We sell parts to people who race small quadcopters, and we want our own 3-inch racing frame. Customers buy it bare and fit their own motors, electronics and battery.

1. Volume: 1,000 frames a year, each complete with its hardware.
2. Propellers: four, 3 inches (76.2 mm) across, one directly on each motor.
3. Mass: the customer adds up to 200 g. The craft may not pass 250 g, so the frame with all hardware may weigh 50 g at most.
4. Motors: each pulls 4 N at full throttle. The foot takes M2 screws on a 12 mm circle, the bell is up to 19 mm across, and a shaft end and clip 5 mm across stick out below the foot.
5. Electronics: boards with M2 holes on a 20 mm square, stacked up to 17 mm high, with their lights and plugs visible. Give the antennas a place for a 2.5 mm cable tie.
6. Camera: 19 mm wide, at the front, free to tilt upward.
7. Battery: a soft pack on a 12 mm strap, changed without tools between heats. Nothing may press into it.
8. Crashes are routine, and the frame should stand up to them. A broken arm must be changed at the trackside with hand keys, with the boards left in place.
9. Spares: as few different ones as possible.
10. Size: without propellers, the built frame must fit a case insert of 150 x 135 x 42 mm.
11. Use is outdoors, often on wet grass.
12. Price: the middle of the market.
13. The maker is a small shop that routes flat sheet and assembles by hand. It can't pay for dedicated tools, and its stock list has no carbon fibre.

## Design

**What the frame has to carry**

1. Two loads matter. In flight each motor pulls up with 4 N at the end of its arm. In a crash the load is far higher: a 250 g craft stopped at 50 g puts 0.25 × 9.81 × 50 = 123 N into whatever hits first. The 50 g limit restrains every section.

**Where the motors go**

2. The motors sit 73.5 mm from the centre, at 43.8° to the long axis, so at ±53.0 and ±50.9 mm. The front posts set this distance. A propeller's 38.1 mm radius passes their corners with 1.5 mm to spare, so there is little to gain by moving inward. Filling the case insert instead would put the motors about 85.5 mm out. The free arm would grow from 49.5 to 61.5 mm and bend (61.5/49.5)³ = 1.9 times as much.

**Four loose arms instead of one cross**

3. A one-piece cross needs fewer screws, but one broken arm scraps it. I use four separate arms clamped between a main plate and an under plate. The arm is chamfered alike on both faces, so turning it over makes the other hand. One spare fits every corner.

4. Each root is held by two M3 screws 18.7 mm apart. Thrust loads the inner one with 4 × 49.5/18.7 = 10.6 N, which is small. For side blows the root lies in a seat 0.5 mm deep. The seat's 45° flanks match the arm's chamfer with 0.05 mm of play, and a centre stop meets the root's tip.

5. The 20 mm board pattern falls on the arm roots. Screws running through both arm and boards would save parts, but the boards would come loose with every arm. So the M2 stack screws are sunk in the seat floors and hold the spacers to the main plate alone. Holes of 2.2 mm through arm and under plate let a key reach them.

**Which sheet**

6. Arms and plates are phenolic laminate, with 3.5 mm arms. At the outer screw hole the section modulus is about 13 mm³, so full thrust gives 4 × 49.5/13 = 15 MPa against about 130 MPa. The alternatives:
   - An aluminium arm of equal mass would be 1.8 mm thick and take a permanent bend at about 275 × 3.3/49.5 = 18 N. The laminate arm breaks at about 34 N.
   - A 5 mm laminate arm would break at about 70 N, still short of the crash load. It adds some 6.5 g to the set and uses up the 50 g limit.
   - Carbon-epoxy at 600 MPa would hold to about 158 N in the same outlines, but it isn't in stock. It is the upgrade to press for.

**Plates, battery and strap**

7. The battery goes underneath. On top it would lie on the top plate's screw heads and cover the antenna tie. Underneath, all eight clamp screws are countersunk, so the pack meets a flat face. The under plate is 2.5 mm thick, which leaves 0.84 mm below each countersink. The price is that the pack takes the landings and must come off before an arm is changed. A stone pressed into a soft pack can set it on fire, so the strap must also hold a polycarbonate skid under the pack, as large as the pack itself. Drop tests have to set its thickness.

8. The strap crosses the deck below the boards, through the 15.4 mm between spacer corners, and drops through a notch in each side.

9. The main plate is 2.5 mm sheet, 2 mm over the arms. With the plates bending separately, two arms put 2 × 4 × 49.5 = 396 N·mm across the inner screws, which gives about 25 MPa in the under plate.

**Height, boards and camera**

10. The posts are 25 mm long: 6 mm of spacer and 19 mm for boards. The front pair leaves at least 21.4 mm between corners for the camera. Both plates are notched there so that it can tilt.

11. The top plate is 2 mm thick, with four windows over the boards and two 3 mm holes for the tie. Seen from above, its fork clears the propeller circle by only 0.6 mm, but it lies 27 mm above the motor seats.

**Making 1,000 sets**

- All four shapes are routed from flat sheet. Punches would cost dedicated tools, and seats and countersinks would still need cutting.
- Holes and windows come first and the outline last, so the piece stays held by its sheet.
- The tightest inside corners have a 0.8 mm radius, so a 1.5 mm cutter reaches them.
- Carbon-epoxy must be cut wet or under suction, as its dust harms the lungs and shorts electrical gear.
- Under plate and top plate need one set-up each. The arm is turned for its second chamfer, and the main plate for its nut pockets.

**Bought parts**

- Six M3 flush press nuts in stainless steel. The screws pull their heads down into the pockets.
- Four M3 × 25 posts and four M2 × 6 spacers, in anodised aluminium.
- Countersunk screws: six M3 × 8, two M3 × 16 and four M2 × 5. Button heads: six M3 × 8.
- Motor leads run along the arms, whose edges are chamfered. The frame comes with no cables.

**Assembly and service**

1. Press the nuts into the main plate from above.
2. Drive each stack screw up into its spacer.
3. Turn the plate over into a nest and lay the arms in their seats.
4. Fit the under plate and six short screws. Their heads centre it.
5. Drive the long screws through the rear arms, and the button heads through the front prongs, into the posts.
6. Tighten to 0.4 N·m in the posts and 0.35 N·m in the nuts. Threadlocker goes on all but the top screws.
7. Fit the top plate.

To change an arm, take off the pack and unscrew the motor. Draw the arm's two screws, holding a rear post by its flats, ease the others and slide the arm out along its seat.

**Check against the brief**

- Volume: no punches or moulds are needed, and the shop can rout the assembly nest itself; the router hours for 1,000 sets are not costed.
- Propellers: met, with 1.5 mm at the front posts. That is tight, and a bent post can touch, so it must be replaced before the next flight.
- Mass: met in laminate, to be checked with carbon-epoxy and skid. The specification carries 44 g, the sum of the pieces: 27 g of sheet and 17 g of hardware. Carbon-epoxy is about an eighth denser and adds up to 27/8 = 3.4 g. That leaves 2.6 g for the skid, or 1.2 mm of polycarbonate under a pack of, say, 60 × 30 mm. Whether so thin a skid passes its drop tests is open.
- Thrust: met on strength, 15 MPa in the arm and 25 MPa in the under plate.
- Arm stiffness: a weak spot. An arm bends 4 × 49.5³/(3 × 7000 × 34.5) = 0.67 mm at 4 N, which with a 17 g motor gives about √(6000/0.017)/2π = 95 Hz. Whether the flight controller copes is to be tested.
- Motor seat: met, with three of the four screws and a 5.5 mm centre hole.
- Boards: met, 19 mm for a stack of 17 mm, with lights and plugs in view through the windows and open sides. Antenna tie: met, 3 mm holes for a 2.5 mm tie.
- Camera: width met. Tilt is to be tested with the customer's mount.
- Battery: met above, with a flat face and room for the customer's strap. Missed below, where the ground can press into the pack until it has its skid.
- Standing up to crashes: missed. An arm breaks at about 34 N against 123 N, so in this sheet the frame isn't fit to race. Arms, main plate and under plate must all be carbon-epoxy, as 123 N also puts about 25 × 123/8 = 384 MPa in the under plate. Crash tests in that sheet must confirm both: its arms break at 158 N, which is a stop at 158/(0.25 × 9.81) = 64 g, and the plate's sum leaves out the twist from a blow on one arm. The heavier sheet and the skid have to share the 6 g left under the mass limit.
- Arm change: met, boards in place. A rear arm also needs a 5 mm spanner on its post.
- Spares: met for the arms, one shape for four corners. Four kinds of screw remain.
- Size: met, about 130 × 121 × 37 mm.
- Wet grass: to be tested, since cut laminate edges can take up water and the blackened steel screws can rust. Wet carbon-epoxy can also corrode the aluminium posts and zinc-plated screws that touch it. So all screws must become stainless steel, and posts and spacers need an insulating layer against that sheet besides their thin anodising, which can wear through; neither is in the model yet.
- Nut pockets: to be tested. At 0.35 N·m a screw pulls about 580 N on a 5.2 mm² ledge, or 110 MPa.
- Price: not costed.

The model that follows still has laminate arms and plates and no skid. Both changes, and with them the stainless screws and the insulating layer, hold up its release. May your maker buy in carbon-epoxy sheet, which it doesn't stock?

design.py (build123d, millimetres) builds the pieces and their assembly, and ends with product, the parts list, where each made piece names the folder of its shop programs. Its other words: bodies: what moves as one, the first standing still; joins: how the copies of a body hold; joints: a tree, each at 0 in the pose drawn; order: each copy with the way it comes from, and how far; carries: the load of its use; yearly: how many are made in a year; spec: the ratings, loads, sizes and flows of such a product; tools: tool points with their payload.

FILE: design.py
"""3-inch racing quadcopter frame, as sold: four arms clamped between two plates, four posts and a top plate. +x is forward."""
import math

from build123d import *


SHEET = "carbon-epoxy sheet, 3K twill faces, balanced 0/90 lay-up"
LAMINATE = "phenolic laminate"

# Thicknesses
ARM_T = 3.5
MAIN_T, SEAT_DEPTH = 2, 0.5  # over the arms
TOP_T = 2
UNDER_T = 2.5  # takes the countersunk heads
ARM_CHAMFER = 0.5
PLATE_CHAMFER = 0.3
LEAD_IN = 0.3  # at the mouths of screw holes and on the nuts' shanks

# Layout
ARM_ANGLE = 43.8  # from the long axis
ARM_W = 10
MOTOR_R = 73.5  # half the motor diagonal
OUTER_SCREW_R = 24
INNER_SCREW = (3.5, 4)
STACK_PITCH = 20  # 20 x 20 M2 flight stack
FRONT_POST = (32.6, 13.6)  # leaves room for a 19 mm micro camera
ROOT_PLAY = 0.05  # from each mitre to the centre line, and from each root to the flanks and the stop of its seat

# Holes
M3, M3_PITCH, M3_CLEAR = 3, 0.5, 3.2
M2, M2_PITCH, M2_CLEAR = 2, 0.4, 2.2
ROOT_HOLE = 3.1  # close on the M3 screws, so that screws, mitres and seat take a blow together
SUNK_CLEAR = 3.4  # under a countersunk M3 head, which centres itself
NUT_HOLE, NUT_POCKET = 4.3, 0.6  # for an F-M3-2 flush nut: the hole, left sharp under its head, and the depth of its hexagon pocket
MOTOR_CIRCLE = 12  # 1306 to 1407 motor foot: M2 on a 12 mm circle
MOTOR_RELIEF = 5.5  # clears the motor's shaft end and clip
ANTENNA_D, ANTENNA_AT = 3, (-11, 2.7)

# Outlines are lists of corners (x, y, radius); the plates give their left half, from front to rear.

# Arm. The pad lies about the motor axis, x along the long lobe
PAD_ANGLE = -46  # to the shank
LONG_LOBE, LONG_LOBE_W, LONG_LOBE_R = 12.1, 6.4, 2.8
SHORT_LOBE, SHORT_LOBE_W, SHORT_LOBE_R = 9.5, 5.8, 1.5
PAD_WAIST = 0.2  # the short lobe narrows so much a side toward its root
PAD_COVE, SHOULDER_DIP = 3.6, 2.6
SHOULDER = [(-9.5, 3, 0.8), (-11.6, -1, 12)]
SHOULDER_FOOT, LOBE_FOOT = (60.1, ARM_W / 2, 5), (73.2, -ARM_W / 2, 9)  # where the shank turns into the pad
ROOT_R, ROOT_TIP_R = 1, 2.5

# Main plate
CAMERA_NOTCH = [(23.7, 0, 3), (31, 8, 10)]
PRONG_R = 3.3
PRONG_NECK = (28.4, 16.8, 8)
FRONT_BOSS_X, FRONT_BOSS_R = 16.9, 6.5
STRAP_NOTCH_R = 6  # the battery strap crosses the deck between the spacers and drops through these notches
REAR_BOSS_X, REAR_BOSS_R, REAR_BOSS_BACK = 16.4, 4, (-22.3, 18.6)
REAR_WAVE = [(-21.2, 13.6, 4), (-22.7, 8.3, 14), (-21.1, 0, 12)]

# Arm seats: a cross milled into the main plate's underside leaves a land between each two arms, with flanks that match the arms' chamfer
LAND_R, SIDE_LAND_W = 1, 6
END_LAND_X, SIDE_LAND_Y = 38, 15  # where the lands run out beyond the plate's edge
STOP_R = math.sqrt(2) * (ROOT_TIP_R + ROOT_PLAY) - ROOT_TIP_R + ARM_CHAMFER - ROOT_PLAY  # the foot of the centre cone that stops the roots' tips

# Under plate: a webbed cross within the main plate's outline, whose flat face is the battery's seat
UNDER_WEB, UNDER_WEB_R = 18, 6

# Top plate
WAIST_W, WAIST_REAR, WAIST_FRONT, WAIST_R = 20, -5.1, 7.8, 6
FORK_THROAT = (23.6, 4.9, 4.5)
FORK_R = 3.8
FLANK = [(29, 16.2, 6), (24.5, 15.3, 8), (20.5, 13.1, 10), (12.3, 12.2, 10)]
EAR_W, EAR_END, EAR_R = 9.2, 27.9, 3
EAR_CROWN, EAR_CROWN_R = 0.4, 12
TAIL_X, TAIL_R = 14.1, 9

# Top plate windows: corners (x, y), all rounded alike
WINDOW_R = 0.8
REAR_WINDOW = [(-12.1, 11.3), (-5.8, 1.7), (-2.2, 1.7), (-2.2, 5.7), (-9.7, 11.3)]
FRONT_WINDOW = [(7.7, 3), (17.3, 4.3), (20.2, 9.5), (14.3, 9.9), (9.8, 7.7)]

# Bought hardware
POST_AF, POST_L, POST_THREAD, POST_CORE = 5, 25, 10, 2.5  # M3 hexagon standoff; the length leaves 19 mm for the boards
SPACER_AF, SPACER_L = 4, 6  # M2 hexagon standoff
HEAD_D, HEAD_H, HEAD_RIM, HEAD_CROWN = 5.7, 1.65, 0.25, 2.6  # ISO 7380 M3
M3_SUNK_D, M2_SUNK_D = 6.72, 4.48  # ISO 10642 heads and their countersinks
M3_KEY, M2_KEY = (2, 1.1), (1.3, 0.75)  # hexagon sockets: across flats, depth
TIP_CUP_DEPTH = 0.2  # the hollow end of a rolled thread
SCREW_L, ARM_SCREW_L, LONG_SCREW_L, STACK_SCREW_L = 8, 8, 16, 5
NUT_AF, NUT_CORNER_R = 4.8, 0.8  # F-M3-2 flush nut; its corners bite into the pocket's round ones and are drawn like them
NUT_H, NUT_L, NUT_SHANK_D = 1, 2.3, 4.35  # head, whole length, shank
HARDWARE_CHAMFER = 0.15

# Levels: the frame lies on its under plate
ARM_Z = UNDER_T
MAIN_Z = ARM_Z + ARM_T
DECK_Z = MAIN_Z + MAIN_T
NUT_Z = DECK_Z - NUT_POCKET
TOP_Z = DECK_Z + POST_L


def turned(points, angle, origin=(0, 0)):
    """Points or corners, turned by angle and set at origin."""
    c, s = math.cos(math.radians(angle)), math.sin(math.radians(angle))
    return [(origin[0] + x * c - y * s, origin[1] + x * s + y * c, *rest) for x, y, *rest in points]


def both_sides(point):
    return [point, (point[0], -point[1])]


def four_corners(point):
    return both_sides(point) + both_sides((-point[0], point[1]))


def mirrored(corners):
    """The corners on the right side, running on from those on the left."""
    return [(x, -y, r) for x, y, r in reversed(corners) if y != 0]


def boss(before, centre, radius, after):
    """Two corners that wrap an outline anticlockwise round centre, on its way from the corner before to the one after."""
    bearings = []
    for (x, y, _), side in ((before, 1), (after, -1)):
        dx, dy = x - centre[0], y - centre[1]
        bearings.append(math.degrees(math.atan2(dy, dx) + side * math.acos(radius / math.hypot(dx, dy))))
    quarter = (bearings[1] - bearings[0]) % 360 / 4
    reach = radius / math.cos(math.radians(quarter))
    return [turned([(reach, 0, radius)], bearings[0] + k * quarter, centre)[0] for k in (1, 3)]


def outline(corners):
    """A sketch of straight edges through corners (x, y, radius), each rounded by its radius."""
    points, arcs = [Vector(x, y) for x, y, _ in corners], []
    for before, here, after, (*_, radius) in zip(points[-1:] + points, points, points[1:] + points[:1], corners):
        back, on = (before - here).normalized(), (after - here).normalized()
        half = math.acos(back.dot(on)) / 2
        leg, crown = radius / math.tan(half), radius / math.sin(half) - radius
        arcs.append((here + back * leg, here + (back + on).normalized() * crown, here + on * leg))
    with BuildSketch() as sketch:
        with BuildLine():
            for arc, following in zip(arcs, arcs[1:] + arcs[:1]):
                ThreePointArc(*arc)
                if (following[0] - arc[2]).length > 1e-6:
                    Line(arc[2], following[0])
        make_face()
    return sketch.sketch


OUTER_SCREW = turned([(OUTER_SCREW_R, 0)], ARM_ANGLE)[0]
REAR_POST = (-OUTER_SCREW[0], OUTER_SCREW[1])
STACK_SCREW = (STACK_PITCH / 2, STACK_PITCH / 2)
NUT_PLACES = both_sides(OUTER_SCREW) + four_corners(INNER_SCREW)
POST_PLACES = both_sides(REAR_POST) + both_sides(FRONT_POST)
STACK_PLACES = four_corners(STACK_SCREW)
ANTENNA_PLACES = both_sides(ANTENNA_AT)
CLAMP_PLACES = NUT_PLACES + both_sides(REAR_POST)

# On the arm: x runs from the frame's centre to the motor
MOTOR_AT = (MOTOR_R, 0)
MOTOR_HOLES = turned([(MOTOR_CIRCLE / 2, 0), (0, MOTOR_CIRCLE / 2), (-MOTOR_CIRCLE / 2, 0)], PAD_ANGLE, MOTOR_AT)
ROOT_HOLES = turned([INNER_SCREW, OUTER_SCREW], -ARM_ANGLE)
ARM_KEY_HOLE = turned([STACK_SCREW], -ARM_ANGLE)  # lets a key through to the stack screw


def arm_edge(x, offset):
    """The point at x on a line that runs offset to the left of the front left arm's centre line."""
    a = math.radians(ARM_ANGLE)
    return x, x * math.tan(a) + offset / math.cos(a)


def rearward(corners):
    """The corners behind the middle, running on from those in front."""
    return [(-x, y, r) for x, y, r in reversed(corners)]


def arm_outline():
    # Mitred root: the four roots meet in the middle, and stop an arm that a blow shifts
    heel = (ROOT_PLAY - arm_edge(0, -ARM_W / 2)[1]) / math.tan(math.radians(ARM_ANGLE))
    root = [(*arm_edge(ROOT_PLAY, ARM_W / 2), ROOT_R), (ROOT_PLAY, ROOT_PLAY, ROOT_TIP_R), (heel, ROOT_PLAY, ROOT_R)]
    long, short = LONG_LOBE_W / 2, SHORT_LOBE_W / 2
    pad = [(LONG_LOBE, -long, LONG_LOBE_R), (LONG_LOBE, long, LONG_LOBE_R), (short - PAD_WAIST, long, PAD_COVE),
           (short, SHORT_LOBE, SHORT_LOBE_R), (-short, SHORT_LOBE, SHORT_LOBE_R), (PAD_WAIST - short, SHOULDER_DIP, PAD_COVE), *SHOULDER]
    return outline([*turned(root, -ARM_ANGLE), LOBE_FOOT, *turned(pad, PAD_ANGLE, MOTOR_AT), SHOULDER_FOOT])


def main_outline():
    prong = boss(CAMERA_NOTCH[-1], FRONT_POST, PRONG_R, PRONG_NECK)
    front_boss = (*arm_edge(FRONT_BOSS_X, ARM_W / 2), FRONT_BOSS_R)
    strap_notch = (*arm_edge(0, ARM_W / 2), STRAP_NOTCH_R)
    rear_boss = [*rearward([(*arm_edge(REAR_BOSS_X, ARM_W / 2), REAR_BOSS_R)]), (*REAR_BOSS_BACK, REAR_BOSS_R)]
    left = [*CAMERA_NOTCH, *prong, PRONG_NECK, front_boss, strap_notch, *rear_boss, *REAR_WAVE]
    return outline(left + mirrored(left))


def land_corners():
    """The feet of the front, rear, left and right lands between the arms' seats."""
    foot = ARM_W / 2 - ARM_CHAMFER + ROOT_PLAY
    apex = foot / math.sin(math.radians(ARM_ANGLE))
    front = [(x, y, LAND_R) for x, y in [(apex, 0), *both_sides(arm_edge(END_LAND_X, -foot))]]
    flank = [(*arm_edge(SIDE_LAND_W / 2, foot), LAND_R), (SIDE_LAND_W / 2, SIDE_LAND_Y, LAND_R)]
    left = [(*arm_edge(0, foot), LAND_R), *flank, *rearward(flank)]
    return [front, rearward(front), left, mirrored(left)]


def under_outline():
    web, strap_notch = (*arm_edge(UNDER_WEB, -ARM_W / 2), UNDER_WEB_R), (*arm_edge(0, ARM_W / 2), STRAP_NOTCH_R)
    front = [web, *boss(web, OUTER_SCREW, ARM_W / 2, strap_notch)]
    left = [*front, strap_notch, *rearward(front)]
    return outline(left + mirrored(left))


def nut_outline():
    return outline([turned([(NUT_AF / math.sqrt(3), 0, NUT_CORNER_R)], 30 + 60 * k)[0] for k in range(6)])


def top_outline():
    fork = boss(FORK_THROAT, FRONT_POST, FORK_R, FLANK[0])
    waist = [(x, WAIST_W / 2, WAIST_R) for x in (WAIST_FRONT, WAIST_REAR)]
    ear = turned([(EAR_END, -EAR_W / 2, EAR_R), (EAR_END + EAR_CROWN, 0, EAR_CROWN_R), (EAR_END, EAR_W / 2, EAR_R)], ARM_ANGLE)
    tail = (*arm_edge(TAIL_X, -EAR_W / 2), TAIL_R)
    left = [FORK_THROAT, *fork, *FLANK, *waist, *rearward([tail, *ear])]
    return outline(left + mirrored(left))


def window_corners():
    left = [[(x, y, WINDOW_R) for x, y in window] for window in (REAR_WINDOW, FRONT_WINDOW)]
    return left + [mirrored(window) for window in left]


def make_arm():
    """One shape for all four corners: it is chamfered on both faces and turned over."""
    with BuildPart() as arm:
        extrude(arm_outline(), ARM_T, dir=(0, 0, 1))
        chamfer([edge for face in arm.faces().filter_by(Plane.XY) for edge in face.edges()], ARM_CHAMFER)
        with Locations(MOTOR_AT):
            Hole(MOTOR_RELIEF / 2)
        with Locations(*MOTOR_HOLES, *ARM_KEY_HOLE):
            Hole(M2_CLEAR / 2)
        with Locations(*ROOT_HOLES):
            Hole(ROOT_HOLE / 2)
        chamfer(arm.edges().filter_by(GeomType.CIRCLE).filter_by(lambda e: abs(e.radius - ROOT_HOLE / 2) < 1e-6), LEAD_IN)
    return arm.part


def make_main_plate():
    """z = 0 is the floor of the arms' seats."""
    with BuildPart() as plate:
        extrude(main_outline(), MAIN_T, dir=(0, 0, 1))
        chamfer(plate.faces().sort_by(Axis.Z)[-1].edges(), PLATE_CHAMFER)
        for corners in land_corners():
            extrude(outline(corners), SEAT_DEPTH, dir=(0, 0, -1), taper=45)
        Cone(STOP_R - SEAT_DEPTH, STOP_R, SEAT_DEPTH, align=(Align.CENTER, Align.CENTER, Align.MAX))
        extrude(main_outline(), MAIN_T, dir=(0, 0, 1), both=True, mode=Mode.INTERSECT)
        with Locations(*NUT_PLACES):
            Hole(NUT_HOLE / 2)
        with BuildSketch(Plane.XY.offset(MAIN_T)):
            with Locations(*NUT_PLACES):
                add(nut_outline())
        extrude(amount=-NUT_POCKET, mode=Mode.SUBTRACT)
        with Locations(*POST_PLACES):
            Hole(M3_CLEAR / 2)
        # The stack screws lie flush above the arms, so the boards stay on when an arm is changed
        with Locations(*inverted(STACK_PLACES, 0)):
            CounterSinkHole(M2_CLEAR / 2, M2_SUNK_D / 2, counter_sink_angle=90)
    return plate.part


def make_under_plate():
    """Built with its outer face up, as it is cut. Every head lies flush in that face."""
    with BuildPart() as plate:
        extrude(under_outline(), UNDER_T, dir=(0, 0, 1))
        chamfer(plate.faces().sort_by(Axis.Z)[-1].edges(), PLATE_CHAMFER)
        with Locations((0, 0, UNDER_T)):
            with Locations(*CLAMP_PLACES):
                CounterSinkHole(SUNK_CLEAR / 2, M3_SUNK_D / 2, counter_sink_angle=90)
            with Locations(*STACK_PLACES):
                CounterSinkHole(M2_CLEAR / 2, M2_CLEAR / 2 + LEAD_IN, counter_sink_angle=90)
    return plate.part


def make_top_plate():
    with BuildPart() as plate:
        extrude(top_outline(), TOP_T, dir=(0, 0, 1))
        chamfer(plate.faces().sort_by(Axis.Z)[-1].edges(), PLATE_CHAMFER)
        for corners in window_corners():
            extrude(outline(corners), TOP_T, dir=(0, 0, 1), mode=Mode.SUBTRACT)
        with Locations((0, 0, TOP_T)):
            with Locations(*POST_PLACES):
                CounterSinkHole(M3_CLEAR / 2, M3_CLEAR / 2 + LEAD_IN, counter_sink_angle=90)
            with Locations(*ANTENNA_PLACES):
                Hole(ANTENNA_D / 2)
    return plate.part


def hexagon_bar(across_flats, length):
    """A length of hexagon bar, with its corners turned off at both ends."""
    with BuildPart() as bar:
        with BuildSketch():
            RegularPolygon(across_flats / 2, 6, major_radius=False)
        extrude(amount=length)
        face = across_flats / 2 - HARDWARE_CHAMFER
        with BuildSketch(Plane.XZ):
            Polygon((0, 0), (face, 0), (face + length / 2, length / 2), (face, length), (0, length), align=None)
        revolve(axis=Axis.Z, mode=Mode.INTERSECT)
    return bar.part


def make_post():
    with BuildPart() as post:
        add(hexagon_bar(POST_AF, POST_L))
        Hole(POST_CORE / 2)
        with Locations(*upright([(0, 0)], POST_L), *inverted([(0, 0)], 0)):
            CounterSinkHole(M3 / 2, M3 / 2 + HARDWARE_CHAMFER, POST_THREAD, 90)
    return post.part


def make_stack_spacer():
    with BuildPart() as spacer:
        add(hexagon_bar(SPACER_AF, SPACER_L))
        Hole(M2 / 2)
    return spacer.part


def screw_tip(d, pitch, length):
    """Half section of a screw's pointed and cupped end, from the axis outward."""
    point = 0.7 * pitch
    return [(0, TIP_CUP_DEPTH - length), (d / 4, -length), (d / 2 - point, -length), (d / 2, point - length)]


def make_screw():
    with BuildPart() as screw:
        with BuildSketch(Plane.XZ):
            with BuildLine():
                Polyline((HEAD_CROWN / 2, HEAD_H), (0, HEAD_H), *screw_tip(M3, M3_PITCH, SCREW_L), (M3 / 2, 0), (HEAD_D / 2, 0), (HEAD_D / 2, HEAD_RIM))
                RadiusArc((HEAD_D / 2, HEAD_RIM), (HEAD_CROWN / 2, HEAD_H), -0.6 * HEAD_D)
            make_face()
        revolve(axis=Axis.Z)
        with BuildSketch(Plane.XY.offset(HEAD_H)):
            RegularPolygon(M3_KEY[0] / 2, 6, major_radius=False)
        extrude(amount=-M3_KEY[1], mode=Mode.SUBTRACT)
    return screw.part


def countersunk_screw(d, pitch, length, head_d, key):
    with BuildPart() as screw:
        with BuildSketch(Plane.XZ):
            Polygon((0, 0), *screw_tip(d, pitch, length), (d / 2, (d - head_d) / 2), (head_d / 2, 0), align=None)
        revolve(axis=Axis.Z)
        with BuildSketch():
            RegularPolygon(key[0] / 2, 6, major_radius=False)
        extrude(amount=-key[1], mode=Mode.SUBTRACT)
    return screw.part


def make_arm_screw():
    return countersunk_screw(M3, M3_PITCH, ARM_SCREW_L, M3_SUNK_D, M3_KEY)


def make_long_screw():
    return countersunk_screw(M3, M3_PITCH, LONG_SCREW_L, M3_SUNK_D, M3_KEY)


def make_stack_screw():
    return countersunk_screw(M2, M2_PITCH, STACK_SCREW_L, M2_SUNK_D, M2_KEY)


def make_press_nut():
    with BuildPart() as nut:
        extrude(nut_outline(), NUT_H, dir=(0, 0, 1))
        with BuildSketch():
            Circle(NUT_SHANK_D / 2)
        extrude(amount=NUT_H - NUT_L)
        chamfer(nut.edges().group_by(Axis.Z)[0], LEAD_IN)
        chamfer(nut.edges().group_by(Axis.Z)[-1], HARDWARE_CHAMFER)
        with Locations((0, 0, NUT_H)):
            CounterSinkHole(M3 / 2, M3 / 2 + HARDWARE_CHAMFER, counter_sink_angle=90)
    return nut.part


def upright(places, z):
    return [Location((x, y, z)) for x, y in places]


def inverted(places, z):
    return [Location((x, y, z), (180, 0, 0)) for x, y in places]


if __name__ == "__main__":
    arm, post, press_nut, spacer = make_arm(), make_post(), make_press_nut(), make_stack_spacer()
    screw, arm_screw, long_screw, stack_screw = make_screw(), make_arm_screw(), make_long_screw(), make_stack_screw()
    assembly = Compound(children=[
        Location((0, 0, MAIN_Z)) * make_main_plate(),  # Main plate-1
        Location((0, 0, ARM_Z), (180, 0, 0)) * make_under_plate(),  # Under plate-1
        Location((0, 0, TOP_Z)) * make_top_plate(),  # Top plate-1
        *[Location((0, 0, ARM_Z), (0, 0, ARM_ANGLE + a)) * arm for a in (0, 180)],  # Arm
        *[Location((0, 0, MAIN_Z), (180, 0, ARM_ANGLE + a)) * arm for a in (0, 180)],  # Arm
        *[place * post for place in upright(POST_PLACES, DECK_Z)],  # Post
        *[place * press_nut for place in upright(NUT_PLACES, NUT_Z)],  # Press nut
        *[place * arm_screw for place in inverted(NUT_PLACES, 0)],  # Arm screw
        *[place * long_screw for place in inverted(both_sides(REAR_POST), 0)],  # Rear post screw
        *[place * screw for place in inverted(both_sides(FRONT_POST), MAIN_Z - SEAT_DEPTH)],  # Front post screw
        *[place * screw for place in upright(POST_PLACES, TOP_Z + TOP_T)],  # Top screw
        *[place * stack_screw for place in inverted(STACK_PLACES, MAIN_Z)],  # Stack screw
        *[place * spacer for place in upright(STACK_PLACES, DECK_Z)],  # Stack spacer
    ])


def copies(name, count):
    return [f"{name}-{k + 1}" for k in range(count)]


def tapped(d, pitch, start, end):
    return {"male": False, "d": d, "pitch": pitch, "from": [0, 0, start], "to": [0, 0, end]}


def screwed_on(screws, standoffs):
    """One pair at a time: the screw goes up through its hole and pilots the standoff, which is held by its flats."""
    return [step for screw, standoff in zip(screws, standoffs)
            for step in ({"put": [screw], "from": DOWN, "travel": 35}, {"put": [standoff], "from": UP, "travel": 30})]


UP, DOWN = [0, 0, 1], [0, 0, -1]
PAYLOAD_KG = 0.2  # the buyer's motors, boards, camera and battery
THRUST_N = 4  # a 1407 motor with a 3-inch propeller, at full throttle
MOTOR_PLACES = [turned([MOTOR_AT], a)[0] for a in (ARM_ANGLE, 180 + ARM_ANGLE, -ARM_ANGLE, 180 - ARM_ANGLE)]
CARBON = "#4a4b4d plastic"
ANODISED = "#1c1c1e anodised"
BUTTON = {"bought": f"ISO7380 M3x{SCREW_L}", "finish": "blackened steel"}

product = {
    "name": "3-inch racing quadcopter frame",
    "yearly": 1000,
    "pieces": {
        "Arm": {"folder": "arm", "material": LAMINATE, "finish": CARBON},
        "Main plate": {"folder": "main_plate", "material": LAMINATE, "finish": CARBON},
        "Under plate": {"folder": "under_plate", "material": LAMINATE, "finish": CARBON},
        "Top plate": {"folder": "top_plate", "material": LAMINATE, "finish": CARBON},
        "Post": {"bought": f"hexagon standoff M3 x {POST_L}, {POST_AF} across flats, tapped at both ends", "material": "aluminium 6061-T6", "finish": ANODISED,
                 "grams": 1.1, "threads": [tapped(M3, M3_PITCH, 0, POST_THREAD), tapped(M3, M3_PITCH, POST_L, POST_L - POST_THREAD)]},
        "Press nut": {"bought": f"flush press nut F-M3-2, hexagon head {NUT_AF}", "material": "stainless steel 303", "finish": "blackened steel", "grams": 0.2,
                      "threads": [tapped(M3, M3_PITCH, NUT_H, NUT_H - NUT_L)]},
        "Arm screw": {"bought": f"ISO10642 M3x{ARM_SCREW_L}", "finish": "zinc steel"},
        "Front post screw": BUTTON,
        "Top screw": BUTTON,
        "Rear post screw": {"bought": f"ISO10642 M3x{LONG_SCREW_L}", "finish": "zinc steel"},
        "Stack screw": {"bought": f"ISO10642 M2x{STACK_SCREW_L}", "finish": "zinc steel"},
        "Stack spacer": {"bought": f"hexagon standoff M2 x {SPACER_L}, {SPACER_AF} across flats, tapped through", "material": "aluminium 6061-T6", "finish": ANODISED,
                         "grams": 0.2, "threads": [tapped(M2, M2_PITCH, 0, SPACER_L)]},
    },
    "bodies": {"frame": ["Main plate-1"]},
    "joins": [[nut, "Main plate-1", "press"] for nut in copies("Press nut", len(NUT_PLACES))],
    "joints": [],  # the frame is rigid and is sold without motors or boards: it only locates the four rotor axes
    # The M3 screws take 0.4 N m in the posts and 0.35 in the nuts. Medium threadlocker goes on all screws but the top ones, which come out for service.
    # An arm slides out along its seat once its two screws are drawn from below and the others eased.
    "order": [
        {"put": ["Main plate-1"]},
        {"put": copies("Press nut", 6), "from": UP, "travel": 10},
        *screwed_on(copies("Stack screw", 4), copies("Stack spacer", 4)),
        # The main plate is turned over into a nest that also carries the motor pads and is open under the posts; the seats set the arms
        *[{"put": [name], "from": DOWN, "travel": 10} for name in copies("Arm", 4)],
        # The under plate is held by its webs until the first two countersunk heads have centred it
        {"put": ["Under plate-1"], "from": DOWN, "travel": 20},
        {"put": copies("Arm screw", 6), "from": DOWN, "travel": 35},
        *screwed_on(copies("Rear post screw", 2) + copies("Front post screw", 2), copies("Post", 4)),
        {"put": ["Top plate-1"], "from": UP, "travel": 40},
        {"put": copies("Top screw", 4), "from": UP, "travel": 55},
    ],
    "tools": [{"on": "Under plate-1", "at": [0, 0, 0], "payload_kg": PAYLOAD_KG}],
    "carries": [{"on": ["Main plate-1"], "newtons": round(9.81 * PAYLOAD_KG)}],
    "spec": {
        "size": [132, 122, None],
        "grams": 44,
        # Each motor seat has three of its circle's four holes
        "mates": [["Main plate-1", f"holes {STACK_PITCH}"], *[[name, f"PCD {MOTOR_CIRCLE}"] for name in copies("Arm", 4)]],
        "loads": [{"on": name, "newtons": THRUST_N, "way": UP, "at": [x, y, MAIN_Z]} for name, (x, y) in zip(copies("Arm", 4), MOTOR_PLACES)],
    },
}
